**Product brief: hand-cranked wooden coffee mill for the table**

**Who and why**
- For people who brew one or two pots a day and want fresh grounds without a motor.
- A box mill with a crank and a drawer for the grounds. It stays out on the table, so it shows natural wood and bright metal.

**Use**
- One fill takes 40 g of beans, and the drawer holds all the grounds from it.
- The filling opening can be shut while grinding, and stays open by itself for pouring.
- The user sets the grind by hand, without tools and without taking anything off. The grinding gap runs from 0.1 mm or less to at least 1.2 mm.
- The setting does not drift while cranking.
- Normal grinding takes no more than 30 N at the hand. The other hand steadies the mill.

**Limits**
- Body: no more than 110 x 110 mm.
- Depth without the crank: no more than 140 mm over everything.
- Height: no more than 210 mm at any setting.
- The crank and its handle stay within a 270 mm circle.
- Mass: no more than 900 g.

**Loads and environment**
- If a stone jams the mill, users push the handle with 60 N sideways while leaning on it with 40 N. Nothing may stay bent.
- One fill a day for ten years.
- Dry kitchen, changing humidity, wiped but never washed.
- Everything that touches coffee meets EU food-contact rules (1935/2004).

**Business**
- 10,000 a year, planned for three years.
- Shop price 69 euros, so no more than 20 euros to make.

**Who makes it**
- We are a kitchenware firm with our own joinery and assembly. Around us are the usual suppliers: plating and powder coating, springs, glass, technical ceramics, sheet-metal work, sintering, forging, investment and die casting, plastics moulding and extrusion, machining, heat treatment, welding and catalogue hardware.

## Design

## What the hand and the beans ask for

I allow 2.5 N m for grinding, to be confirmed by test. At 30 N that needs a crank radius of at least 84 mm. With a knob 31 mm across, the 270 mm circle allows at most 119 mm. I take 106 mm: 2.5 / 0.106 = 23.6 N.

- **Jam:** 60 N x 0.106 m = 6.4 N m, with 40 N downwards on the knob.
- **Thrust:** I allow 150 N from the beans, pushing the inner burr down and the outer one up. With the 40 N, that makes 190 N downwards.
- **Room:** at about 0.35 g/cm³, 40 g needs 115 cm³ above the burrs and again in the drawer.

## Choosing the layout

| Question | Taken | Alternative, and why it loses |
|---|---|---|
| Grinding | Steel cone in a toothed ring; grounds fall out below | Flat discs must throw the grounds out. At 90 rpm and 25 mm radius that is 2.2 m/s², under a quarter of gravity |
| Drive | Crank straight on an upright shaft | A side crank adds bevel gears and a second shaft. Its axis must also lie over 121 mm up for the knob to clear the table, and the walls end at 94 mm |
| Setting | Nut under the crank lifts shaft and cone | A nut below the cone is reached only with the drawer out |
| Hopper floor | One moulded funnel | In die-cast zinc its 22 cm³ weighs about 145 g, not 34 g, which uses up nearly all the mass margin. A pressed bowl needs separate brackets for the ring |
| Box corners | Finger joints, about 1,850 mm² of glue at a full-height corner | A mitre gives about 980 mm², all on slanting end grain |

The cost aim also favours the moulded funnel. If the mould costs 15,000 euros, it adds 0.50 euro to each of 30,000 mills, and the one piece holds the beans, centres the dome and carries the ring.

## Keeping the thrust out of the wood

The ring pushes up on the funnel, whose flange lies under the flange of a steel dome. The cone pulls down through cross pin, shaft, cap nut, crank arm, crank washer, thrust washer, setting nut and bush on the same dome. The thrust closes there, and the wood takes only the user's push and the torque. The dome is 1.5 mm stainless steel; I estimate that 190 N opens the burr gap by 0.03 mm, to be tested.

## A cone that stays centred

An off-centre cone grinds unevenly. The support bar under the ring therefore holds both the ring's foot (0.03 mm play) and the lower bearing, and both seats are bored in one chucking.

The bar must also hold the cone in a jam. A stone caught on one side, 13 mm out, pushes the cone with 6.4 / 0.013 = 490 N, or about 700 N if it also wedges at 45 degrees. The lower bearing takes three quarters of that and up to 80 N from the crank, about 600 N in all. Each half of the bar, 5 mm high and taken as hinged at the rim, then bends under 300 N x 10.7 mm = 3,210 N mm. At 7 mm wide that makes 79 MPa against 130 MPa yield for EN AC-44300; a bar 2.5 mm wide would see over 600 MPa.

The upper bush sits in the dome, which is centred through the funnel. Those fits can put it about 0.2 mm off. With 0.05 mm of shaft play, a bearing land 6 mm long lets the shaft lean 0.05 / 6, or 0.6 mm over the 72.5 mm between bearings. A land over the bush's whole 25.7 mm would allow only 0.14 mm and bind.

## Setting the grind

The fine band has a half angle of 20 degrees. The shaft travels 4 mm, so the gap runs from 0 to 4 x sin 20° = 1.37 mm. The M12 x 1 thread changes it by 0.34 mm a turn.

The turning crank would drag the nut round. A thrust washer between them has two keys in a slot of the fixed bush, still 2.2 mm engaged at the finest setting. A spring between cone and bush pushes the cone down and presses the washer on the nut with about 20 to 29 N, as a brake.

## Crank

The arm is 16 x 3 mm. At the shaft hole 10.9 mm of width remains: 40 x 106 / 16.4 = 259 MPa from leaning, plus 60 x 106 / 124 = 51 MPa from pushing. That makes 310 MPa against 355 MPa yield for S355.

The M8 cap nut, at 10 N m, clamps with about 6.2 kN. The shaft's shoulders offer only 12 mm², so the pressure is about 520 MPa. That would crush the arm, so a hard spring-steel washer lies between.

## Hopper, lid and drawer

The funnel holds about 92 cm³ and the dome 53. Less some 7 for the spindle and its fittings, 138 cm³ remains. The funnel floor falls at 40 degrees to the burrs.

A half-disc lid turns 150 degrees under the dome's opening. A wave washer, squeezed from 1.8 to 1.1 mm at 32 N/mm, presses it up with 22 N, so it stays where it is left.

The box is 98 mm square with 10 mm walls. The tray inside measures 67 x 79 x 25.5 mm, or 135 cm³. Two guides 0.5 mm above its sides stop it tipping, and its back passes 1.6 mm under the lowest position of the shaft.

The top board is glued in all round and the base board on three sides, so both are acacia-veneered plywood. At 0.2% per point of moisture and four points a year, solid acacia would move 0.6 mm over 78 mm across the grain, and the walls do not follow. Plywood moves about a tenth of that. Veneer also covers the edges, which costs extra work; its grain stands upright there, to bend round the 5 mm corners. The top edge is rounded by only 0.3 mm, because 1 mm would cut through the veneer.

## Materials and processes at 10,000 a year

| Pieces | Material | Process | What it asks of the shape |
|---|---|---|---|
| Walls, drawer front | Acacia | Planed, routed; the box is oiled | Grain along the fingers |
| Top and base boards | Acacia-veneered plywood | Sawn, routed, edges veneered | Round corners, inside and out; top edge only just broken |
| Drawer sides, back, guides; floor | Beech; plywood | Sawn, sides routed | Plain rebates |
| Both knobs | Beech, varnished | Turned | Grain along the axis |
| Dome | Stainless 304 | Deep drawn, polished | Round corners; holes pierced afterwards |
| Lid; crank washer; badge | 304; spring steel 301; aluminium 5052 | Stamped | Sound webs round holes |
| Crank arm | S355, chromed | Stamped | Rounded edges |
| Funnel; thrust washer | PBT with 30% glass; acetal | Moulded | Even walls, draft |
| Cone and ring burr | Stainless 420 | Forged, turned, milled, hardened, ground | Teeth open towards one end |
| Support bar | Aluminium EN AC-44300 | Die-cast, bored | Draft; stock on both seats |
| Shaft | Stainless 420 | Turned, milled, ground | Thread on the flatted end |
| Bush; adjusting nut | Phosphor bronze; 11SMnPb30, both nickelled | Turned | Thread reliefs on the bush |
| Bush nut; knob pin | 304; C10C | Cold headed | Shoulders, no undercuts |
| Lid peg; spring | 304 | Turned; coiled | Rivet tail; closed ends |

Bought: feet, screws, badge pins, cap nut, cross pin, wave washer, nylon washer and a flanged 8 x 10 x 6 polymer bush for the lower bearing.

## Order of assembly

1. Glue base, walls, guides and top board; add feet and badge.
2. Pin the cone to the shaft and press the lower bush into the support bar. Put the ring in the funnel, pass the shaft through, fit the bar and drive two screws from below.
3. Fit bush, lid, wave washer, bush nut and adjusting nut to the dome.
4. Lower the burr unit into the box, add spring and nylon washer, then screw the dome down over the funnel's flange.
5. Add thrust washer, crank washer, crank with its riveted knob, and cap nut. Slide in the glued drawer.

## Check against the brief

- **40 g a fill:** not shown. Level, 138 and 135 cm³ suffice against 115, but beans lie lower under the dome's closed half and grounds peak under the burrs. A peak over 0.5 mm above the tray catches on the front wall. Both are to be tried with 40 g; if the beans do not fit, the dome must be taller, and if grounds catch, the drawer must be deeper.
- **Opening shuts and stays open:** lid and spring provided; holding to be tested.
- **Gap 0.1 to 1.2 mm, by hand:** met, 0 to 1.37 mm between the bands; tooth grooves about 0.1 mm deep cross them at the outlet.
- **No drift:** to be tested. There is a brake but no lock.
- **30 N at the hand:** met at 2.5 N m, 23.6 N; the torque itself is to be tested.
- **Body:** met, 98 x 98 mm, or 103 deep with the drawer front, against 110 x 110. **Depth:** met, 126 mm over the drawer knob against 140.
- **Height:** met, 185.8 mm at the coarsest and 189.8 at the finest setting, against 210.
- **Crank circle:** met, 243 mm against 270.
- **Mass:** about 780 g estimated against 900, to be weighed.
- **Jam load:** to be tested. Bending takes the arm to 310 of 355 MPa, and a push high on the knob adds some twist, up to 60 x 38 = 2,280 N mm. Both together must be worked out at the shaft hole before release; if they pass yield, the arm must be thicker. The support bar reaches 79 of 130 MPa.
- **Ten years, humidity, food contact:** to be tested, including the bare aluminium and the nickelled bush. The support bar's EN AC-44300 holds at most 0.1% copper, and EN 601 allows 0.6% in castings that touch food. The stronger A380 holds 3 to 4% and would fail.
- **20 euros:** not costed; all pieces, joinery and assembly have yet to be priced. The moulded funnel, stamped arm and catalogue parts serve it. The forged burrs do not; bar would be cheaper. Nor do the veneered edges of the boards.

Weak spots, still open:

- The drawer has no catch and slides out if the mill is tipped forward. One must be added.
- The spring stands open among the beans. It needs a sleeve, or a trial showing that none lodge in it.
- The bush has no spanner flats. Assembly needs a tool that holds it by its key slot.
- The funnel may show sink marks at its screw bosses, seen only with the lid open. The buyer is to be asked.
- Front and back walls can also be fitted turned round. Their inner faces must be marked.

design.py (build123d, millimetres) builds the pieces and their assembly, and ends with product, the parts list, where each made piece names the folder of its shop programs. Its other words: bodies: what moves as one, the first standing still; joins: how the copies of a body hold; joints: a tree, each at 0 in the pose drawn; holds_by: the pair that keeps a setting, or hand, or load; flexible: thin and springy; stops: copies that meet at the end of a range; followers: pushed along until they touch; springs: their two ends; order: each copy with the way it comes from, and how far; show: about six seconds of the product at work; comes_out: pulls right out; yearly: how many are made in a year; spec: the ratings, loads, sizes and flows of such a product.

FILE: design.py
"""Hand-cranked box coffee mill: conical burr, swivel lid, grounds drawer."""
from math import asin, cos, degrees, radians, sin, sqrt, tan

from build123d import *


# Box
BOX, WALL, BOX_R = 98, 10, 6
FINGER, ROWS, FRONT_ROWS = 4, 21, 13
GLUE = 0.1  # glue line
BOARD, BOARD_R, BASE_T, TOP_T, TOP_EDGE = 90, 5, 7, 7, 0.3  # the edge is only broken, to keep the veneer whole
BASE_PLUG, TOP_PLUG, TOP_BORE = 3, 8, 71.5  # the boards are rebated into the walls
SCREW_PITCH, FOOT_PITCH, FOOT_D, FOOT_H = 66, 74, 16, 3
SCREW_PILOT, NAIL_D, NAIL_PILOT, NAIL_DEPTH = 2.1, 1.4, 1, 8
BADGE_W, BADGE_H, BADGE_T, BADGE_DROP, NAIL_PITCH = 51, 23, 0.5, 24, 42
INSIDE = BOX - 2 * WALL
PLUG = INSIDE - 2 * GLUE

# Drawer
FRONT_W, FRONT_H, FRONT_T, FRONT_R, FRONT_EDGE, FRONT_DROP = 83, 38, 5, 4, 1.5, 1
PULL_D, PULL_OUT, PULL_NECK, PULL_TAPER = 16, 15, 9, 15
TENON_D = 6
DRAWER_PLAY, TRAY_L, SIDE_T, REBATE, END_T, FLOOR_T = 0.5, 87, 5, 2.5, 4, 3
GUIDE_W, GUIDE_H = 5, 6
TRAY_W = INSIDE - 2 * DRAWER_PLAY
TRAY_H = (ROWS - FRONT_ROWS) * FINGER - BASE_PLUG - DRAWER_PLAY
END_W, END_H = TRAY_W - 2 * (SIDE_T - REBATE), TRAY_H - FLOOR_T
END_UP = FRONT_DROP + BASE_PLUG + FLOOR_T  # above the lower edge of the front

# Dome, lid and funnel
DOME_D, DOME_TOP_D, DOME_H, DOME_R, DOME_ROOT = 76, 74.5, 21.5, 5, 2.4
DOME_T, LID_T = 1.5, 1  # the dome carries the thrust of the beans
FLANGE, FLANGE_R, SCREW_HEAD, SCREW_CROWN = 82, 8, 6, 0.8
FLANGE_HOLE, FLANGE_SINK = 4.2, 6  # for 3 mm countersunk wood screws
WINDOW_IN, WINDOW_OUT, WINDOW_Y, WINDOW_R = 13, 31, 4.5, 3  # the filling opening, its inner edge
LID_LAP, LID_R, LID_PLAY = 1.5, 2, 0.3
PEG_AT, PEG_H, PEG_TOP, PEG_NECK, PEG_NECK_Z, PEG_FOOT, PEG_FOOT_H = 28, 11, 4.2, 3, 4, 5.5, 2
PEG_TAIL, PEG_HEAD, PEG_HEAD_H = 3, 4.5, 0.7
FUNNEL_T, FUNNEL_H, FUNNEL_FLANGE, FUNNEL_HOLE, FUNNEL_ROOT = 2, 26, 78, 4, 0.5
BOWL_D, BOWL_R, BOWL_SLOPE, OUTLET, OUTLET_LAND = 60, 8, 40, 34.5, 1  # the floor falls at 40 degrees
RIM_H, RIM_LIP, RIM_PLAY = 7, 0.8, 0.1  # the funnel's rim centres the dome
RECESS_PLAY, PINCH = 0.3, 0.1  # the funnel's flange lies in the top board and stands just proud of it
GATE_SINK = 0.8  # the flange's gated edge is set back, so the vestige clears the recess; the corners centre it
BOSS_D, BOSS_PILOT, BOSS_DEPTH, MOULD_DRAFT = 7.5, 3, 10.5, 1  # for 3.5 mm tapping screws
DOME_LEAN = (DOME_D - DOME_TOP_D) / 2 / (DOME_H - DOME_T)
RIM_FOOT_R = DOME_D / 2 - DOME_T - RIM_PLAY + DOME_T * DOME_LEAN
RIM_TOP_R = RIM_FOOT_R - RIM_H * DOME_LEAN
PEG_ANGLE = degrees(asin((WINDOW_Y + PEG_FOOT / 2) / PEG_AT))
PEG_XY = (-PEG_AT * cos(radians(PEG_ANGLE)), PEG_AT * sin(radians(PEG_ANGLE)))

# Bush and adjuster; heights on the bush count from the top of the dome
BORE, THREAD, PITCH, BUSH_LEAD = 8, 12, 1, 0.6  # M12 x 1
COLLAR_D, COLLAR_H = 16, 1.5
BUSH_TOP, BUSH_END, RELIEF_D, RELIEF_W = 15.7, -10, 10.6, 1.6
LAND_FROM, LAND_TO, FREE_BORE = -3, 3, 8.3  # only this short land bears, so the shaft finds both its bearings
BUSH_HOLE = 12.1  # in the dome
SLOT_W, SLOT_H = 4.7, 6.8  # across the top of the bush, for the keys of the thrust washer
LOCK_AF, LOCK_H, SEAT_D, SEAT_H, PIVOT_D = 17, 6, 22, 2, 15.4
WAVE_D, WAVE_BORE, WAVE_T, WAVES = 21.8, 15.8, 0.2, 3  # the preload washer of a 608 bearing
WAVE_FREE, WAVE_GAP = 1.8, 1.1  # at 32 N/mm it presses the lid with 22 N
NUT_H, NUT_D, KNURL_D, KNURL_FROM, KNURL_TO, NUT_GAP = 14.5, 16, 19.5, 4.5, 10.5, 0.3
NUT_WAIST, NUT_FOOT, NUT_NECK = 17.4, 1.5, 1
THRUST_D, THRUST_H = 14.5, 2.5
THRUST_BORE, KEY_D, KEY_W, KEY_H, KEY_DRAFT = 8.2, 10.6, 4.4, 6.5, 0.5  # the keys clear the nut's thread
TRAVEL = 4  # from the coarsest setting until the burrs meet

# Crank and shaft
CRANK, ARM_W, ARM_T, ARM_END, ARM_EDGE = 106, 16, 3, 7, 0.4
WASHER_D, WASHER_T = 13, 1.2
KNOB_D, KNOB_H, KNOB_FOOT, KNOB_CROWN_R, KNOB_FLANK_R, KNOB_TAPER = 31, 36.5, 15, 13, 32, 25
PIN_HEAD, PIN_HEAD_H = 9, 3.3
PIN_D, PIN_TAIL, PIN_SINK, KNOB_BORE, KNOB_PLAY = 7, 5.3, 7.5, 7.5, 0.7
SHAFT_D, SHAFT_L, SHAFT_LEAD, CROSS_D = 7.95, 111, 0.8, 3
FLATS, FLATS_L, TOP_PITCH, TOP_THREAD_L = 5, 13, 1.25, 10  # the M8 end for crank and cap nut
SLIP, FLATS_SLIP = 0.2, 0.1  # of a punched hole over what goes through it
SPRING_D, WIRE, SPRING_FREE, COILS, NYLON_T = 11, 1.2, 40, 8, 1.6  # parts the burrs and brakes the nut

# Burrs
TAPER, DRAFT = 20, 5  # half angle of the grinding band, forging draft
CONE_D, CONE_H, CONE_RIM, CONE_BAND, HUB_D, CROSS_Z = 32, 25, 1, 13, 14, 21.5
RING_D, RING_H, RING_BAND, MOUTH = 38, 16, 8, 35
RING_FOOT, LUG_T, FOOT_FIT, SPIGOT_FIT = 5, 4, 0.03, 0.1  # the foot sits in the support bar, the top in the funnel
SOCKET_D, SOCKET_LEAD, RING_ROOT = 42.5, 1, 0.8  # the chamfer of both sockets clears the root of the flange
FINISH_H = 2  # the ground band at the outlet, which sizes the grounds
BOLT_PITCH, BOLT_HOLE, LUG_W, LUG_R = 49.5, 3.8, 9.5, 3
HUB_ROOT_R, HUB_TOP_R = 3, 1.5
BAR_W, BAR_H, BAR_DROP, BAR_BOSS, BAR_R, EAR_T = 7, 5, 7, 15, 1.5, 3  # the bar holds the cone against a jammed stone
CAST_DRAFT, CAST_STOCK = 2.5, 0.3
SLEEVE_D, SLEEVE_FLANGE, SLEEVE_FLANGE_T = 10, 15, 1  # flanged bush 8 x 10 x 6 to ISO 3547
# Flutes: count, width, and the two ends of the centre line as (radius, angle, height)
CONE_COARSE = 6, 6, (13.8, -42, 19.5), (18, 55, 6.5)  # they run out above the lowest setting of the ring's outlet
RING_COARSE = 12, 4, (16.4, 0, 18.5), (11.2, -22, 2)
# Saw teeth, 1 deep at the inlet and 0.1 at the outlet: count, width of the root, and the centre lines of root and back
CONE_FINE = 30, 2, [(12.7, 0, 10), (17.1, 6.5, 0.6)], [(13.55, -5.2, 10), (17.25, -1.2, 0.6)]
RING_FINE = 24, 2, [(15.2, 0, -0.4), (12.5, 14, 12)], [(15.1, 9.5, -0.4), (11.3, 19, 12)]
SLOPE = tan(radians(TAPER))
KNEE_R = CONE_D / 2 - (CONE_BAND - CONE_RIM) * SLOPE
THROAT_R = CONE_D / 2 - RING_BAND * SLOPE
SPIGOT_H = RING_H - RING_FOOT - LUG_T

# Heights in the product
WALL_Z = FOOT_H + BASE_T
TOP_Z = WALL_Z + ROWS * FINGER
DOME_Z = TOP_Z + TOP_T + PINCH
BUSH_Z = DOME_Z + DOME_H
LID_Z = BUSH_Z - DOME_T - LID_T
NUT_Z = BUSH_Z + COLLAR_H + NUT_GAP
WASHER_Z = NUT_Z + NUT_H + THRUST_H
ARM_Z = WASHER_Z + WASHER_T
SHAFT_Z = WASHER_Z + FLATS_L - SHAFT_L
RING_Z = DOME_Z - FUNNEL_H - RING_H
LIFT = TRAVEL - NUT_GAP
CONE_Z = RING_Z - CONE_RIM - LIFT
SPRING_Z, SPRING_TOP = CONE_Z + CONE_H, BUSH_Z + BUSH_END - NYLON_T
TRAY_Z, GUIDE_Z = WALL_Z + BASE_PLUG, TOP_Z - FRONT_ROWS * FINGER
SHAFT_CROSS = CONE_Z + CROSS_Z - SHAFT_Z

# Rows of the finger joints that are cut away, counted from the top, at a wall's -x and +x end
FRONT_WALL = FRONT_ROWS, range(1, FRONT_ROWS, 2), range(1, FRONT_ROWS, 2)
BACK_WALL = ROWS, range(1, ROWS, 2), range(1, ROWS, 2)
RIGHT_WALL = ROWS, range(0, FRONT_ROWS, 2), range(0, ROWS, 2)
LEFT_WALL = ROWS, range(0, ROWS, 2), range(0, FRONT_ROWS, 2)
SCREWS = [(x * SCREW_PITCH / 2, y * SCREW_PITCH / 2) for x in (-1, 1) for y in (-1, 1)]
BOLTS = [(x * BOLT_PITCH / 2, 0) for x in (-1, 1)]
NAILS = [(x * NAIL_PITCH / 2, 0) for x in (-1, 1)]
ON_FLOOR = (Align.CENTER, Align.CENTER, Align.MIN)
HANGING = (Align.CENTER, Align.CENTER, Align.MAX)


def turned(*points):
    """A round piece from its half section, as (radius, height)."""
    with BuildPart() as piece:
        with BuildSketch(Plane.XZ):
            Polygon(*points, align=None)
        revolve(axis=Axis.Z)
    return piece.part


def ring(outer, inner, height):
    return turned((inner / 2, 0), (outer / 2, 0), (outer / 2, height), (inner / 2, height))


def wall(rows, left, right):
    """The outer face lies on y = 0, the upper edge on z = 0."""
    with BuildPart() as piece:
        Box(BOX, WALL, rows * FINGER, align=(Align.CENTER, Align.MIN, Align.MAX))
        fillet(piece.edges().filter_by(Axis.Z).group_by(Axis.Y)[0], BOX_R)
        for x, notches in ((-BOX / 2, left), (BOX / 2, right)):
            with Locations([(x, WALL / 2, -(row + 0.5) * FINGER) for row in notches]):
                Box(2 * WALL, WALL, FINGER + GLUE, mode=Mode.SUBTRACT)
    return piece.part


def make_front_wall():
    with BuildPart() as piece:
        add(wall(*FRONT_WALL))
        with BuildSketch(Plane.XZ), Locations((0, -BADGE_DROP)), Locations(NAILS):
            Circle(NAIL_PILOT / 2)
        extrude(amount=-NAIL_DEPTH, mode=Mode.SUBTRACT)
    return piece.part


def make_back_wall():
    return wall(*BACK_WALL)


def make_right_wall():
    return wall(*RIGHT_WALL)


def make_left_wall():
    return wall(*LEFT_WALL)


def make_base_board():
    with BuildPart() as piece:
        with BuildSketch():
            RectangleRounded(BOARD, BOARD, BOARD_R)
        extrude(amount=-BASE_T)
        with Locations((0, -BOARD / 2)):  # the drawer runs on this
            Box(PLUG, (BOARD + PLUG) / 2, BASE_PLUG, align=(Align.CENTER, Align.MIN, Align.MIN))
    return piece.part


def make_top_board():
    with BuildPart() as piece:
        with BuildSketch():
            RectangleRounded(BOARD, BOARD, BOARD_R)
        extrude(amount=TOP_T)
        fillet(piece.edges().group_by(Axis.Z)[-1], TOP_EDGE)
        with BuildSketch(Plane.XY.offset(TOP_T)):
            RectangleRounded(FUNNEL_FLANGE, FUNNEL_FLANGE, FLANGE_R)
            offset(amount=RECESS_PLAY)
        extrude(amount=PINCH - FUNNEL_T, mode=Mode.SUBTRACT)
        Box(PLUG, PLUG, TOP_PLUG, align=HANGING)
        Hole(TOP_BORE / 2)
        with Locations(SCREWS):
            Hole(SCREW_PILOT / 2)
    return piece.part


def make_badge():
    with BuildPart() as piece:
        with BuildSketch():
            Ellipse(BADGE_W / 2, BADGE_H / 2)
            with Locations(NAILS):
                Circle((NAIL_D + SLIP) / 2, mode=Mode.SUBTRACT)
        extrude(amount=BADGE_T)
    return piece.part


def make_drawer_front():
    """The show face looks along +z; the raised field behind it is the tray's front end."""
    with BuildPart() as piece:
        with BuildSketch():
            RectangleRounded(FRONT_W, FRONT_H, FRONT_R)
        extrude(amount=FRONT_T)
        fillet(piece.edges().group_by(Axis.Z)[-1], FRONT_EDGE)
        with Locations((0, END_UP + (END_H - FRONT_H) / 2)):
            Box(END_W, END_H, END_T, align=HANGING)
        Hole(TENON_D / 2)
    return piece.part


def make_drawer_side():
    """Rebated at both ends and along the bottom, so that one shape serves left and right."""
    with BuildPart() as piece:
        Box(TRAY_L, TRAY_H, SIDE_T - REBATE, align=HANGING)
        with Locations((0, FLOOR_T / 2)):
            Box(TRAY_L - 2 * END_T, END_H, REBATE, align=ON_FLOOR)
    return piece.part


def make_drawer_back():
    with BuildPart() as piece:
        Box(END_W, END_T, END_H, align=ON_FLOOR)
    return piece.part


def make_drawer_floor():
    with BuildPart() as piece:
        Box(END_W, TRAY_L, FLOOR_T, align=ON_FLOOR)
    return piece.part


def make_drawer_guide():
    """Above a side of the tray, level with the front wall's lower edge: it keeps the drawer from tipping."""
    with BuildPart() as piece:
        Box(GUIDE_W, PLUG, GUIDE_H, align=ON_FLOOR)
    return piece.part


def make_drawer_knob():
    tenon, end = (TENON_D - GLUE) / 2, -FRONT_T - END_T
    with BuildPart() as piece:
        with BuildSketch(Plane.XZ):
            with BuildLine():
                ball = CenterArc((0, PULL_OUT), PULL_D / 2, 90, -90 - PULL_TAPER)
                Polyline(ball @ 1, (PULL_NECK / 2, 0), (tenon, 0), (tenon, end), (0, end), ball @ 0)
            make_face()
        revolve(axis=Axis.Z)
    return piece.part


def dome_shell():
    with BuildPart() as piece:
        with BuildSketch(Plane.XZ):
            with BuildLine():
                FilletPolyline((0, DOME_H), (DOME_TOP_D / 2, DOME_H), (DOME_D / 2, DOME_T), (FLANGE, DOME_T),
                               radius=[DOME_R, DOME_ROOT])
                offset(amount=DOME_T, side=Side.RIGHT)
            make_face()
        revolve(axis=Axis.Z)
    return piece.part


def window():
    with BuildSketch() as opening:
        Circle(WINDOW_OUT)
        Circle(WINDOW_IN, mode=Mode.SUBTRACT)
        split(bisect_by=Plane.XZ.offset(-WINDOW_Y), keep=Keep.BOTTOM)
        fillet(opening.vertices(), WINDOW_R)
    return opening.sketch


def make_dome():
    opening = window()
    with BuildPart() as piece:
        add(dome_shell())
        with BuildSketch():
            RectangleRounded(FLANGE, FLANGE, FLANGE_R)
            add(opening, mode=Mode.SUBTRACT)
        extrude(amount=DOME_H, mode=Mode.INTERSECT)
        Hole(BUSH_HOLE / 2)
        with Locations([(x, y, DOME_T) for x, y in SCREWS]):
            CounterSinkHole(FLANGE_HOLE / 2, FLANGE_SINK / 2, counter_sink_angle=90)
    return piece.part


def eared(ear, root):
    """The outline that ring burr, funnel and support bar share: a circle with an ear for each burr screw."""
    with BuildSketch() as outline:
        Circle(SOCKET_D / 2)
        with Locations(BOLTS):
            Circle(ear / 2)
        fillet(outline.vertices().filter_by(lambda v: abs(v.Y) > 0.5), root)
    return outline.sketch


def bowl(wall):
    """The room for the beans, from the funnel's rim down to its outlet, grown by a wall."""
    slope, floor = radians(BOWL_SLOPE), OUTLET_LAND - FUNNEL_H
    foot, wide = OUTLET / 2 + wall / sin(slope), BOWL_D / 2 + wall
    knee = (wide, floor + (wide - foot) * tan(slope))
    with BuildPart() as room:
        with BuildSketch(Plane.XZ) as section:
            Polygon((0, -FUNNEL_H), (foot, -FUNNEL_H), (foot, floor), knee, (RIM_TOP_R - RIM_LIP + wall, RIM_H), (0, RIM_H),
                    align=None)
            fillet(section.vertices().sort_by_distance(knee)[0], BOWL_R + wall)
        revolve(axis=Axis.Z)
    return room.part


def make_funnel():
    """Its rim centres the dome and its socket the ring burr; the screw bosses hang outside the bowl."""
    outside, inside, socket = bowl(FUNNEL_T), bowl(0), eared(BOSS_D, 1)
    end, bore = -FUNNEL_H - SPIGOT_H, RING_D / 2 + SPIGOT_H * tan(radians(MOULD_DRAFT))
    with BuildPart() as piece:
        add(outside)
        split(bisect_by=Plane.XY, keep=Keep.BOTTOM)
        with BuildSketch():
            RectangleRounded(FUNNEL_FLANGE, FUNNEL_FLANGE, FLANGE_R)
            split(bisect_by=Plane.XZ.offset(FUNNEL_FLANGE / 2 - GATE_SINK), keep=Keep.BOTTOM)
        extrude(amount=-FUNNEL_T)
        Cone(RIM_FOOT_R, RIM_TOP_R, RIM_H, align=ON_FLOOR)
        roots = piece.edges().filter_by(GeomType.CIRCLE).filter_by_position(Axis.Z, -FUNNEL_T, 0)
        fillet([edge for edge in roots if edge.is_closed], FUNNEL_ROOT)
        with BuildSketch(Plane.XY.offset(end)):
            add(socket)
        extrude(amount=FUNNEL_H, taper=-MOULD_DRAFT)
        add(inside, mode=Mode.SUBTRACT)
        add(turned((0, end), (bore + SOCKET_LEAD, end), (bore, end + SOCKET_LEAD), (RING_D / 2, -FUNNEL_H), (0, -FUNNEL_H)),
            mode=Mode.SUBTRACT)
        with BuildSketch(Plane.XY.offset(end)), Locations(BOLTS):
            Circle(BOSS_PILOT / 2)
        extrude(amount=BOSS_DEPTH, taper=MOULD_DRAFT, mode=Mode.SUBTRACT)
        with Locations(SCREWS):
            Hole(FUNNEL_HOLE / 2)
    return piece.part


def make_lid():
    with BuildPart() as piece:
        with BuildSketch() as blank:
            Circle(WINDOW_OUT + LID_LAP)
            split(bisect_by=Plane.XZ, keep=Keep.BOTTOM)
            Circle(WINDOW_IN + LID_LAP)
            fillet(blank.vertices(), LID_R)
        extrude(amount=LID_T)
        Hole((PIVOT_D + LID_PLAY) / 2)
        with Locations(PEG_XY):
            Hole((PEG_TAIL + SLIP) / 2)
    return piece.part


PEG_SECTION = [(PEG_TOP / 2, PEG_H), (PEG_NECK / 2, PEG_NECK_Z), (PEG_FOOT / 2, PEG_FOOT_H), (PEG_FOOT / 2, 0)]


def make_lid_peg():
    """As riveted."""
    end = -LID_T - PEG_HEAD_H
    return turned((0, PEG_H), *PEG_SECTION, (PEG_TAIL / 2, 0), (PEG_TAIL / 2, -LID_T), (PEG_HEAD / 2, -LID_T),
                  (PEG_HEAD / 2, end), (0, end))


def make_bush():
    with BuildPart() as piece:
        with Locations((0, 0, BUSH_END)):
            Cylinder(THREAD / 2, BUSH_TOP - BUSH_END, align=ON_FLOOR)
        chamfer(piece.edges().filter_by(GeomType.CIRCLE), BUSH_LEAD)
        Cylinder(COLLAR_D / 2, COLLAR_H, align=ON_FLOOR)
        with Locations((0, 0, COLLAR_H), (0, 0, -DOME_T - RELIEF_W)):
            add(ring(THREAD, RELIEF_D, RELIEF_W), mode=Mode.SUBTRACT)
        with Locations((0, 0, BUSH_TOP)):
            Box(COLLAR_D, SLOT_W, SLOT_H, align=HANGING, mode=Mode.SUBTRACT)
        Hole(BORE / 2)
        for low, high in ((BUSH_END, LAND_FROM), (LAND_TO, BUSH_TOP)):
            with Locations((0, 0, low)):
                Cylinder(FREE_BORE / 2, high - low, align=ON_FLOOR, mode=Mode.SUBTRACT)
    return piece.part


def make_bush_nut():
    """Its shoulder clamps the dome against the bush's collar and is the pivot of the lid."""
    with BuildPart() as piece:
        with BuildSketch():
            RegularPolygon(LOCK_AF / 2, 6, major_radius=False)
        extrude(amount=-LOCK_H)
        Cylinder(SEAT_D / 2, SEAT_H, align=HANGING)  # carries the wave washer
        Cylinder(PIVOT_D / 2, LID_T + WAVE_GAP, align=ON_FLOOR)
        Hole(THREAD / 2)
    return piece.part


NUT_SECTION = [(NUT_D / 2, 0), (NUT_D / 2, NUT_FOOT), (NUT_WAIST / 2, KNURL_FROM), (KNURL_D / 2, KNURL_FROM),
               (KNURL_D / 2, KNURL_TO), (NUT_D / 2, NUT_H - NUT_NECK), (NUT_D / 2, NUT_H)]


def make_adjusting_nut():
    """The wide band is knurled."""
    return turned(*NUT_SECTION, (THREAD / 2, NUT_H), (THREAD / 2, 0))

def make_thrust_washer():
    """Keyed into the bush, so that the crank cannot drag the adjusting nut round."""
    with BuildPart() as piece:
        with BuildSketch():
            Circle(KEY_D / 2)
            Circle(THRUST_BORE / 2, mode=Mode.SUBTRACT)
            Rectangle(KEY_D, KEY_W, mode=Mode.INTERSECT)
        extrude(amount=-KEY_H, taper=KEY_DRAFT)
        add(ring(THRUST_D, THRUST_BORE, THRUST_H))
    return piece.part


def flats_hole():
    with BuildSketch() as hole:
        Circle((BORE + FLATS_SLIP) / 2)
        Rectangle(ARM_W, FLATS + FLATS_SLIP, mode=Mode.INTERSECT)
    return hole.sketch


def make_crank_washer():
    """Hard and keyed on the flats: it spreads the cap nut's clamp from the shaft's shoulders over the arm."""
    hole = flats_hole()
    with BuildPart() as piece:
        with BuildSketch():
            Circle(WASHER_D / 2)
            add(hole, mode=Mode.SUBTRACT)
        extrude(amount=WASHER_T)
    return piece.part

def make_crank_arm():
    hole, length = flats_hole(), ARM_W / 2 + CRANK + ARM_END
    with BuildPart() as piece:
        with BuildSketch(), Locations(((length - ARM_W) / 2, 0)):
            SlotOverall(length, ARM_W)
        extrude(amount=ARM_T)
        fillet(piece.edges().filter_by(Axis.Z, reverse=True), ARM_EDGE)
        with BuildSketch():
            add(hole)
        extrude(amount=ARM_T, mode=Mode.SUBTRACT)
        with Locations(Location((CRANK, 0, 0), (180, 0, 0))):
            CounterSinkHole((PIN_TAIL + SLIP) / 2, PIN_SINK / 2, counter_sink_angle=90)
    return piece.part


def make_crank_knob():
    with BuildPart() as piece:
        with BuildSketch(Plane.XZ):
            with BuildLine():
                belly = (KNOB_D / 2, KNOB_H - KNOB_CROWN_R)
                crown = JernArc(belly, (0, 1), KNOB_CROWN_R, 90)
                flank = JernArc(belly, (0, -1), KNOB_FLANK_R, -KNOB_TAPER)
                Polyline(flank @ 1, (KNOB_FOOT / 2, 0), (0, 0), (0, KNOB_H), crown @ 1)
            make_face()
        revolve(axis=Axis.Z)
        Hole(KNOB_BORE / 2)
    return piece.part


def make_knob_pin():
    """As riveted, flush in the countersink of the arm."""
    neck, sink = KNOB_H + KNOB_PLAY, (PIN_SINK - PIN_TAIL) / 2
    with BuildPart() as piece:
        with BuildSketch(Plane.XZ):
            with BuildLine():
                Polyline((0, neck + PIN_HEAD_H), (0, -ARM_T), (PIN_SINK / 2, -ARM_T), (PIN_TAIL / 2, sink - ARM_T),
                         (PIN_TAIL / 2, 0), (PIN_D / 2, 0), (PIN_D / 2, neck), (PIN_HEAD / 2, neck))
                TangentArc((0, neck + PIN_HEAD_H), (PIN_HEAD / 2, neck), tangent=(1, 0))
            make_face()
        revolve(axis=Axis.Z)
    return piece.part


def make_shaft():
    with BuildPart() as piece:
        Cylinder(SHAFT_D / 2, SHAFT_L - FLATS_L, align=ON_FLOOR)
        with Locations((0, 0, SHAFT_L)):
            Cylinder(BORE / 2, FLATS_L, align=HANGING)
        ends = piece.edges().filter_by(GeomType.CIRCLE).sort_by(Axis.Z)
        chamfer([ends[0], ends[-1]], SHAFT_LEAD)
        with Locations([(0, y * (FLATS + BORE) / 2, SHAFT_L) for y in (-1, 1)]):
            Box(BORE, BORE, FLATS_L, align=HANGING, mode=Mode.SUBTRACT)
        with Locations(Plane.YZ.shift_origin((0, 0, SHAFT_CROSS))):
            Hole(CROSS_D / 2)
    return piece.part


def flute_end(radius, angle, height):
    return Vector(radius * cos(radians(angle)), radius * sin(radians(angle)), height)


def flutes(count, width, start, end):
    """Round-bottomed flutes, open toward the end of the burr at which they start. They catch and crack the beans."""
    a, b = flute_end(*start), flute_end(*end)
    along = (b - a).normalized()
    out = Vector(0, 0, a.Z - b.Z)
    across = Plane(a, x_dir=out - along * out.dot(along), z_dir=along)
    with BuildPart() as flute:
        with BuildSketch(across), Locations((width / 2, 0)):
            SlotCenterToCenter(width, width)
        extrude(amount=(b - a).length + 1)
    return [flute.part.rotate(Axis.Z, 360 * k / count) for k in range(count)]


def tooth_lines(root, back):
    """The centre lines of the three grooves that make the gap of a saw tooth: back, middle and root."""
    root, back = [[flute_end(*end) for end in line] for line in (root, back)]
    return back, [(a + b) / 2 for a, b in zip(root, back)], root


def saw_teeth(count, width, root, back):
    """The gaps between teeth with a steep face and a long back, open toward the end of the burr at which they start."""
    with BuildPart() as gap:
        for a, b in tooth_lines(root, back):
            with BuildSketch(Plane.XY.offset(a.Z)) as groove:
                SlotCenterPoint((b.X, b.Y), (a.X, a.Y), width)
            extrude(groove.sketch, amount=(b - a).length, dir=b - a)
            extrude(groove.sketch, amount=2 * width, dir=(0, 0, a.Z - b.Z))
    return [gap.part.rotate(Axis.Z, 360 * k / count) for k in range(count)]


def cone_body(lower):
    """The forged hub and shoulder of the cone, on a lower half section that ends on the shoulder's slope."""
    root = CONE_BAND + KNEE_R - HUB_D / 2
    top = HUB_D / 2 - (CONE_H - root) * tan(radians(DRAFT))
    with BuildPart() as body:
        with BuildSketch(Plane.XZ) as section:
            Polygon(*lower, (HUB_D / 2, root), (top, CONE_H), (0, CONE_H), align=None)
            fillet(section.vertices().sort_by_distance((HUB_D / 2, root))[0], HUB_ROOT_R)
            fillet(section.vertices().sort_by_distance((top, CONE_H))[0], HUB_TOP_R)
        revolve(axis=Axis.Z)
    return body.part


def make_cone_burr():
    teeth = flutes(*CONE_COARSE) + saw_teeth(*CONE_FINE)
    with BuildPart() as piece:
        add(cone_body([(0, 0), (CONE_D / 2 - CONE_RIM, 0), (CONE_D / 2, CONE_RIM), (KNEE_R, CONE_BAND)]))
        Hole(BORE / 2)
        with Locations(Plane.YZ.shift_origin((0, 0, CROSS_Z))):
            Hole(CROSS_D / 2)
        for flute in teeth:
            add(flute, mode=Mode.SUBTRACT)
    return piece.part


def ring_lugs(height):
    """The forged flange of the ring with its two lugs, parted at half height."""
    outline, parting = eared(LUG_W, LUG_R), Plane.XY.offset(RING_FOOT + LUG_T / 2)
    with BuildPart() as body:
        with BuildSketch(parting):
            add(outline)
        extrude(amount=height / 2, taper=DRAFT)
        mirror(about=parting)
    return body.part


RING_SECTION = [(CONE_D / 2, 0), (THROAT_R, RING_BAND), (THROAT_R, RING_H - MOUTH / 2 + THROAT_R), (MOUTH / 2, RING_H)]


def make_ring_burr():
    teeth = flutes(*RING_COARSE) + saw_teeth(*RING_FINE)
    with BuildPart() as piece:
        add(ring_lugs(LUG_T))
        Cylinder((RING_D - FOOT_FIT) / 2, RING_FOOT, align=ON_FLOOR)
        with Locations((0, 0, RING_H)):
            Cylinder((RING_D - SPIGOT_FIT) / 2, SPIGOT_H, align=HANGING)
        roots = piece.edges().filter_by(GeomType.CIRCLE).filter_by_position(Axis.Z, RING_FOOT - 1, RING_H - 1)
        fillet([edge for edge in roots if edge.is_closed], RING_ROOT)
        add(turned((0, 0), *RING_SECTION, (0, RING_H)), mode=Mode.SUBTRACT)
        with Locations(BOLTS):
            Hole(BOLT_HOLE / 2)
        for flute in teeth:
            add(flute, mode=Mode.SUBTRACT)
    return piece.part


def bar_casting(top):
    """A short tube with two ears, and across its lower end the bar with the boss of the lower bearing."""
    ears, lean, under, end = eared(LUG_W, LUG_R), tan(radians(CAST_DRAFT)), RING_FOOT - EAR_T, -BAR_DROP - BAR_H
    mouth = RING_D / 2 - CAST_STOCK
    waist = mouth - (top + BAR_DROP) * lean
    with BuildPart() as piece:
        with BuildSketch(Plane.XY.offset(under)):
            add(ears)
        extrude(amount=top - under, taper=-CAST_DRAFT)
        add(turned((0, end), (SOCKET_D / 2 - (under - end) * lean, end), (SOCKET_D / 2, under), (0, under)))
        add(turned((0, -BAR_DROP), (waist, -BAR_DROP), (mouth, top), (0, top)), mode=Mode.SUBTRACT)
        with BuildSketch(Plane.XY.offset(-BAR_DROP)) as windows:
            Circle(waist)
            Circle(BAR_BOSS / 2, mode=Mode.SUBTRACT)
            Rectangle(SOCKET_D, BAR_W, mode=Mode.SUBTRACT)
            fillet(windows.vertices(), BAR_R)
            Circle(SLEEVE_D / 2 - CAST_STOCK)
        extrude(amount=-BAR_H, taper=CAST_DRAFT, mode=Mode.SUBTRACT)
        with Locations(BOLTS):
            Hole(BOLT_HOLE / 2)
    return piece.part


SOCKET_SECTION = [(RING_D / 2 + SOCKET_LEAD, RING_FOOT), (RING_D / 2, RING_FOOT - SOCKET_LEAD), (RING_D / 2, 2 - BAR_DROP),
                  (RING_D / 2 - 1, 0.5 - BAR_DROP)]


def make_support_bar():
    """The socket for the ring burr and the seat of the lower bush are bored in one chucking."""
    with BuildPart() as piece:
        add(bar_casting(RING_FOOT))
        add(turned((0, RING_FOOT), *SOCKET_SECTION, (0, SOCKET_SECTION[-1][1])), mode=Mode.SUBTRACT)
        Hole(SLEEVE_D / 2)
    return piece.part


def make_spring():
    return ring(SPRING_D, SPRING_D - 2 * WIRE, SPRING_TOP - SPRING_Z)


# Bought parts
def hexagon(across, height):
    corner = across / sqrt(3)
    edge = (corner - across / 2) * 0.8
    with BuildPart() as piece:
        with BuildSketch():
            RegularPolygon(corner, 6)
        extrude(amount=height)
        add(turned((0, 0), (across / 2, 0), (corner + 0.1, edge), (corner + 0.1, height - edge), (across / 2, height),
                   (0, height)), mode=Mode.INTERSECT)
    return piece.part


def make_cap_nut():
    with BuildPart() as piece:
        Cylinder(6.15, 16, align=ON_FLOOR)
        fillet(piece.edges().sort_by(Axis.Z)[-1], 6)
        add(hexagon(13, 6.4))
        Cylinder(BORE / 2, 9.6, align=ON_FLOOR, mode=Mode.SUBTRACT)
    return piece.part


def make_lower_bush():
    with BuildPart() as piece:
        Cylinder(SLEEVE_FLANGE / 2, SLEEVE_FLANGE_T, align=ON_FLOOR)
        Cylinder(SLEEVE_D / 2, BAR_H, align=HANGING)
        Hole(BORE / 2)
    return piece.part


def cross_recess(screw, top):
    with BuildPart() as piece:
        add(screw)
        with BuildSketch(Plane.XY.offset(top)):
            Rectangle(3.2, 0.7)
            Rectangle(0.7, 3.2)
        extrude(amount=-1.2, mode=Mode.SUBTRACT)
    return piece.part


def make_flange_screw():
    with BuildPart() as piece:
        with BuildSketch(Plane.XZ):
            with BuildLine():
                Polyline((0, SCREW_CROWN), (0, -16), (1.5, -12.4), (1.5, -1.5), (SCREW_HEAD / 2, 0))
                TangentArc((0, SCREW_CROWN), (SCREW_HEAD / 2, 0), tangent=(1, 0))
            make_face()
        revolve(axis=Axis.Z)
    return cross_recess(piece.part, SCREW_CROWN)


def make_burr_screw():
    return cross_recess(turned((0, 2.9), (2.25, 2.9), (3.3, 1.7), (3.3, 0), (1.75, 0), (1.75, -13.2), (0.35, -16), (0, -16)), 2.9)


def make_badge_pin():
    with BuildPart() as piece:
        with Locations((0, 0, -1)):
            Sphere(1.9)
        split(bisect_by=Plane.XY)
        add(turned((0, 0), (NAIL_D / 2, 0), (NAIL_D / 2, -6.5), (0, -8)))
    return piece.part


def make_cross_pin():
    """A slotted spring pin, 3.3 across before it is driven in."""
    with BuildPart() as piece:
        Cylinder(CROSS_D / 2, 12)
        Hole(0.9)
        with Locations((CROSS_D / 2, 0)):
            Box(CROSS_D, 0.3, 12, mode=Mode.SUBTRACT)
    return piece.part


def make_spring_washer():
    return ring(16, 8.4, NYLON_T)


def make_wave_washer():
    """As fitted, with its crests drawn 0.2 into the lid that they press against the dome."""
    swing = (WAVE_GAP + 0.2 - WAVE_T) / 2
    rims = [Edge.make_spline([flute_end(d / 2, a, swing * (1 - cos(radians(WAVES * a)))) for a in range(0, 360, 10)], periodic=True)
            for d in (WAVE_BORE, WAVE_D)]
    return Part() + Solid.extrude(Face.make_surface_from_curves(*rims), (0, 0, WAVE_T))


def make_foot():
    return turned((0, 0), (FOOT_D / 2, 0), (FOOT_D / 2, -1.5), (6.7, -FOOT_H), (0, -FOOT_H))


if __name__ == "__main__":
    side, foot, screw = make_drawer_side(), make_foot(), make_flange_screw()
    bolt, guide, nail = make_burr_screw(), make_drawer_guide(), make_badge_pin()
    forward = Rot(90, 0, 0)
    badge = Pos(0, -BOX / 2, TOP_Z - BADGE_DROP) * forward
    front = Pos(0, -BOX / 2, WALL_Z - FRONT_DROP + FRONT_H / 2) * forward
    tray = Pos(0, (TRAY_L - BOX) / 2, TRAY_Z)
    assembly = Compound(children=[
        Pos(0, 0, WALL_Z) * make_base_board(),  # Base board-1
        Pos(0, -BOX / 2, TOP_Z) * make_front_wall(),  # Front wall-1
        Rot(0, 0, 90) * Pos(0, -BOX / 2, TOP_Z) * make_right_wall(),  # Right wall-1
        Rot(0, 0, 180) * Pos(0, -BOX / 2, TOP_Z) * make_back_wall(),  # Back wall-1
        Rot(0, 0, 270) * Pos(0, -BOX / 2, TOP_Z) * make_left_wall(),  # Left wall-1
        *[Pos(x * (INSIDE - GUIDE_W) / 2, 0, GUIDE_Z) * guide for x in (-1, 1)],  # Drawer guide
        Pos(0, 0, TOP_Z) * make_top_board(),  # Top board-1
        *[Pos(0, 0, FOOT_H) * at * foot for at in GridLocations(FOOT_PITCH, FOOT_PITCH, 2, 2)],  # Foot
        badge * make_badge(),  # Badge-1
        *[badge * Pos(x, y, BADGE_T) * nail for x, y in NAILS],  # Badge pin
        front * make_drawer_front(),  # Drawer front-1
        front * Pos(0, 0, FRONT_T) * make_drawer_knob(),  # Drawer knob-1
        tray * make_drawer_floor(),  # Drawer floor-1
        *[tray * Rot(0, 0, a) * Pos(0, END_W / 2, TRAY_H / 2) * forward * side for a in (90, 270)],  # Drawer side
        tray * Pos(0, (TRAY_L - END_T) / 2, FLOOR_T) * make_drawer_back(),  # Drawer back-1
        Pos(0, 0, DOME_Z) * make_funnel(),  # Funnel-1
        Pos(0, 0, RING_Z) * make_ring_burr(),  # Ring burr-1
        Pos(0, 0, RING_Z) * make_support_bar(),  # Support bar-1
        Pos(0, 0, RING_Z - BAR_DROP) * make_lower_bush(),  # Lower bush-1
        *[Pos(x, y, RING_Z + RING_FOOT - EAR_T) * Rot(180, 0, 0) * bolt for x, y in BOLTS],  # Burr screw
        Pos(0, 0, SHAFT_Z) * make_shaft(),  # Shaft-1
        Pos(0, 0, CONE_Z) * make_cone_burr(),  # Cone burr-1
        Pos(0, 0, CONE_Z + CROSS_Z) * Rot(0, 90, 0) * make_cross_pin(),  # Cross pin-1
        Pos(0, 0, SPRING_Z) * make_spring(),  # Spring-1
        Pos(0, 0, SPRING_TOP) * make_spring_washer(),  # Spring washer-1
        Pos(0, 0, DOME_Z) * make_dome(),  # Dome-1
        *[Pos(x, y, DOME_Z + DOME_T) * screw for x, y in SCREWS],  # Flange screw
        Pos(0, 0, BUSH_Z) * make_bush(),  # Bush-1
        Pos(0, 0, LID_Z) * make_lid(),  # Lid-1
        Pos(*PEG_XY, LID_Z + LID_T) * make_lid_peg(),  # Lid peg-1
        Pos(0, 0, LID_Z - WAVE_GAP) * make_wave_washer(),  # Wave washer-1
        Pos(0, 0, LID_Z - WAVE_GAP) * make_bush_nut(),  # Bush nut-1
        Pos(0, 0, NUT_Z) * make_adjusting_nut(),  # Adjusting nut-1
        Pos(0, 0, NUT_Z + NUT_H) * make_thrust_washer(),  # Thrust washer-1
        Pos(0, 0, WASHER_Z) * make_crank_washer(),  # Crank washer-1
        Pos(0, 0, ARM_Z) * make_crank_arm(),  # Crank arm-1
        Pos(0, 0, ARM_Z + ARM_T) * Rot(0, 0, -10) * make_cap_nut(),  # Cap nut-1
        Pos(CRANK, 0, ARM_Z + ARM_T) * make_knob_pin(),  # Knob pin-1
        Pos(CRANK, 0, ARM_Z + ARM_T) * make_crank_knob(),  # Crank knob-1
    ])


def made(name, material, finish, **more):
    return {name: {"folder": name.lower().replace(" ", "_"), "material": material, "finish": finish, **more}}


def thread(male, low, high, d=THREAD, pitch=PITCH):
    return {"male": male, "d": d, "pitch": pitch, "from": [0, 0, low], "to": [0, 0, high]}


def copies(name, count):
    return [f"{name}-{k + 1}" for k in range(count)]


def put(names, way, travel):
    return {"put": names if isinstance(names, list) else [names], "from": way, "travel": travel}


OLIVE, HONEY = "acacia", "#d6a052 acacia"
STAINLESS, MIRROR = "stainless steel 304", "chrome"
UP, DOWN, LEFT, RIGHT, NEAR, FAR = [0, 0, 1], [0, 0, -1], [-1, 0, 0], [1, 0, 0], [0, -1, 0], [0, 1, 0]
COARSE, FINE, LID_OPEN = -360 * NUT_GAP / PITCH, 360 * LIFT / PITCH, 2 * PEG_ANGLE - 180
WALLS = ["Front wall-1", "Right wall-1", "Back wall-1", "Left wall-1"]
SIDES = copies("Drawer side", 2)

product = {
    "name": "Hand-cranked box coffee mill",
    "yearly": 10000,
    "pieces": {
        **made("Base board", "plywood", HONEY),  # veneered with acacia, edges too
        **made("Front wall", OLIVE, HONEY),
        **made("Right wall", OLIVE, HONEY),
        **made("Back wall", OLIVE, HONEY),
        **made("Left wall", OLIVE, HONEY),
        **made("Top board", "plywood", HONEY),  # veneered likewise
        **made("Drawer front", OLIVE, HONEY),
        **made("Drawer knob", "beech", "beech"),
        **made("Drawer side", "beech", "beech"),
        **made("Drawer back", "beech", "beech"),
        **made("Drawer floor", "plywood", "plywood"),
        **made("Drawer guide", "beech", "beech"),
        **made("Badge", "aluminium 5052-H32", "aluminium"),
        **made("Dome", STAINLESS, MIRROR),
        **made("Lid", STAINLESS, MIRROR),
        **made("Lid peg", STAINLESS, MIRROR, set=True),
        **made("Funnel", "PBT-GF30", "black plastic"),
        **made("Ring burr", "stainless steel 420", "stainless steel"),
        **made("Cone burr", "stainless steel 420", "stainless steel"),
        **made("Support bar", "aluminium EN AC-44300", "aluminium"),  # low in copper, for food contact
        **made("Shaft", "stainless steel 420", "stainless steel",  # bar sold quenched and tempered
               threads=[thread(True, SHAFT_L - TOP_THREAD_L, SHAFT_L, BORE, TOP_PITCH)]),
        **made("Spring", STAINLESS, "stainless steel"),  # spring-hard wire
        **made("Bush", "phosphor bronze", "nickel",
               threads=[thread(True, COLLAR_H + RELIEF_W, BUSH_TOP), thread(True, BUSH_END, -DOME_T - RELIEF_W)]),
        **made("Bush nut", STAINLESS, "stainless steel", threads=[thread(False, -LOCK_H, LID_T + WAVE_GAP)]),
        **made("Adjusting nut", "free-cutting steel 11SMnPb30", "nickel", threads=[thread(False, 0, NUT_H)]),
        **made("Thrust washer", "acetal (POM)", "black plastic"),
        **made("Crank washer", "stainless spring steel 301", "stainless steel"),
        **made("Crank arm", "structural steel S355", "chrome"),
        **made("Knob pin", "cold-heading steel C10C", "nickel", set=True),
        **made("Crank knob", "beech", "#d2945a beech"),
        "Foot": {"bought": "FOOT 16x3", "finish": "black rubber"},
        "Badge pin": {"bought": "round-head nail 1.4x8", "material": STAINLESS, "finish": "stainless steel"},
        "Flange screw": {"bought": "raised countersunk wood screw 3x16", "material": STAINLESS, "finish": "stainless steel",
                         "threads": [thread(True, -1.5, -16, 3, -1.35)]},
        "Burr screw": {"bought": "TAPPING 3.5x16", "material": STAINLESS, "finish": "stainless steel"},
        "Lower bush": {"bought": "flanged plain bush 8x10x6, food-grade polymer", "material": "acetal (POM)",
                       "finish": "white plastic"},
        "Cross pin": {"bought": "spring pin ISO8752 3x12", "material": "stainless spring steel 301", "finish": "stainless steel"},
        "Spring washer": {"bought": "NYLON M8"},
        "Wave washer": {"bought": f"bearing preload wave spring {WAVE_BORE}x{WAVE_D}x{WAVE_T}, {WAVE_FREE} high, 32 N/mm",
                        "material": "stainless spring steel 301", "finish": "stainless steel", "flexible": True},
        "Cap nut": {"bought": "DIN1587 M8", "finish": "chrome"},
    },
    "bodies": {
        "box": ["Base board-1"],
        "drawer": ["Drawer front-1", "Drawer knob-1", "Drawer floor-1", "Drawer back-1", *SIDES],
        "lid": ["Lid-1", "Lid peg-1"],
        "adjuster": ["Adjusting nut-1"],
        "washer": ["Thrust washer-1"],
        "rotor": ["Shaft-1", "Cone burr-1", "Cross pin-1", "Crank washer-1", "Crank arm-1", "Cap nut-1", "Knob pin-1"],
        "knob": ["Crank knob-1"],
    },

    "joins": [
        *[[a, b, "glue"] for a, b in zip(WALLS, WALLS[1:] + WALLS[:1])],
        *[["Top board-1", w, "glue"] for w in WALLS],
        *[["Base board-1", w, "glue"] for w in WALLS[1:]],
        ["Drawer guide-1", "Left wall-1", "glue"],
        ["Drawer guide-2", "Right wall-1", "glue"],
        *[[f, "Base board-1", "glue"] for f in copies("Foot", 4)],
        *[[s, f"Drawer {end}-1", "glue"] for s in SIDES for end in ("front", "back", "floor")],
        *[["Drawer floor-1", f"Drawer {end}-1", "glue"] for end in ("front", "back")],
        ["Drawer knob-1", "Drawer front-1", "glue"],
        *[[p, "Front wall-1", "press"] for p in copies("Badge pin", 2)],  # nailed into pilot holes
        ["Cross pin-1", "Cone burr-1", "press"],
        ["Cross pin-1", "Shaft-1", "press"],
        ["Lower bush-1", "Support bar-1", "press"],
        ["Lid peg-1", "Lid-1", "stake"],
        ["Knob pin-1", "Crank arm-1", "stake"],
    ],

    "joints": [
        {"name": "grind", "type": "screw", "on": "box", "moves": "adjuster", "at": [0, 0, NUT_Z], "axis": UP,
         "pitch": PITCH, "range": [COARSE, FINE], "holds_by": ["Thrust washer-1", "Adjusting nut-1"]},
        {"name": "lift", "type": "slide", "on": "box", "moves": "washer", "at": [0, 0, NUT_Z + NUT_H], "axis": UP,
         "range": [-NUT_GAP, LIFT]},
        {"name": "crank", "type": "turn-slide", "on": "box", "moves": "rotor", "at": [0, 0, BUSH_Z], "axis": UP,
         "range": {"slide": [-NUT_GAP, LIFT]}},
        {"name": "knob", "type": "hinge", "on": "rotor", "moves": "knob", "at": [CRANK, 0, ARM_Z + KNOB_H / 2], "axis": UP},
        {"name": "lid", "type": "hinge", "on": "box", "moves": "lid", "at": [0, 0, LID_Z], "axis": UP,
         "range": [LID_OPEN, 0], "holds_by": ["Wave washer-1", "Lid-1"]},
        {"name": "drawer", "type": "slide", "on": "box", "moves": "drawer", "at": [0, 0, TRAY_Z], "axis": NEAR,
         "range": [0, TRAY_L], "comes_out": True},
    ],
    "stops": [
        {"joint": "grind", "at": COARSE, "between": ["Adjusting nut-1", "Bush-1"]},
        {"joint": "crank.slide", "at": LIFT, "between": ["Cone burr-1", "Ring burr-1"]},  # this also ends the nut's climb
        {"joint": "lid", "at": 0, "between": ["Lid peg-1", "Dome-1"]},
        {"joint": "lid", "at": LID_OPEN, "between": ["Lid peg-1", "Dome-1"]},
        {"joint": "drawer", "at": 0, "between": ["Drawer front-1", "Front wall-1"]},
    ],
    "followers": [{"joint": "lift", "between": ["Thrust washer-1", "Adjusting nut-1"], "toward": -1},
                  {"joint": "crank.slide", "between": ["Crank washer-1", "Thrust washer-1"], "toward": -1}],
    "springs": [{"copy": "Spring-1", "from": ["rotor", [0, 0, SPRING_Z]], "to": ["box", [0, 0, SPRING_TOP]]}],
    "order": [
        put("Base board-1", UP, 20),
        put("Left wall-1", LEFT, 20),
        put("Right wall-1", RIGHT, 20),
        put("Back wall-1", FAR, 20),
        put("Front wall-1", NEAR, 20),
        put(copies("Drawer guide", 2), UP, 60),
        put("Top board-1", UP, 20),
        put(copies("Foot", 4), DOWN, 10),
        put("Badge-1", NEAR, 10),
        put(copies("Badge pin", 2), NEAR, 15),
        {"group": "spindle", "steps": [put("Shaft-1", UP, 20), put("Cone burr-1", DOWN, 40), put("Cross pin-1", RIGHT, 25)]},
        {"group": "bearing", "steps": [put("Support bar-1", UP, 10), put("Lower bush-1", UP, 25)]},
        {"group": "works", "steps": [
            put("Funnel-1", UP, 20), put("Ring burr-1", DOWN, 20), put("@spindle", DOWN, 110),
            put("@bearing", DOWN, 30), put(copies("Burr screw", 2), DOWN, 40)]},
        put("@works", UP, 70),
        put("Spring-1", UP, 85),
        put("Spring washer-1", UP, 50),
        {"group": "swivel", "steps": [put("Lid-1", UP, 10), put("Lid peg-1", UP, 10)]},
        {"group": "cover", "steps": [
            put("Dome-1", UP, 20), put("Bush-1", UP, 20), put("@swivel", DOWN, 35), put("Wave washer-1", DOWN, 30),
            put("Bush nut-1", DOWN, 30), put("Adjusting nut-1", UP, 20)]},
        put("@cover", UP, 60),
        put(copies("Flange screw", 4), UP, 25),
        put("Thrust washer-1", UP, 25),
        put("Crank washer-1", UP, 20),
        {"group": "handle", "steps": [put("Crank arm-1", UP, 10), put("Crank knob-1", UP, 10), put("Knob pin-1", UP, 50)]},
        put("@handle", UP, 20),
        put("Cap nut-1", UP, 15),
        {"group": "tray", "steps": [
            put("Drawer floor-1", UP, 10), put("Drawer back-1", UP, 10), put("Drawer front-1", NEAR, 10),
            put("Drawer side-1", LEFT, 10), put("Drawer side-2", RIGHT, 10), put("Drawer knob-1", NEAR, 15)]},
        put("@tray", NEAR, 95),
    ],
    "show": [
        {"move": {"lid": LID_OPEN}, "seconds": 0.8},
        {"move": {"lid": 0}, "seconds": 0.7},
        {"move": {"grind": 720}, "seconds": 1},
        {"move": {"crank.turn": -1080, "knob": 1080}, "seconds": 2.5, "steady": True},
        {"move": {"drawer": 60}, "seconds": 1},
    ],
    "spec": {
        "size": [None, None, 185],
        "grams": 780,
        "loads": [{"joint": "crank.turn", "newton_metres": 2.5},
                  {"on": "Crank knob-1", "newtons": 60, "way": NEAR},  # against a jammed burr
                  {"on": "Crank knob-1", "newtons": 40, "way": DOWN},
                  {"on": "Cone burr-1", "newtons": 150, "way": DOWN},
                  {"on": "Ring burr-1", "newtons": 150, "way": UP}],
    },
}
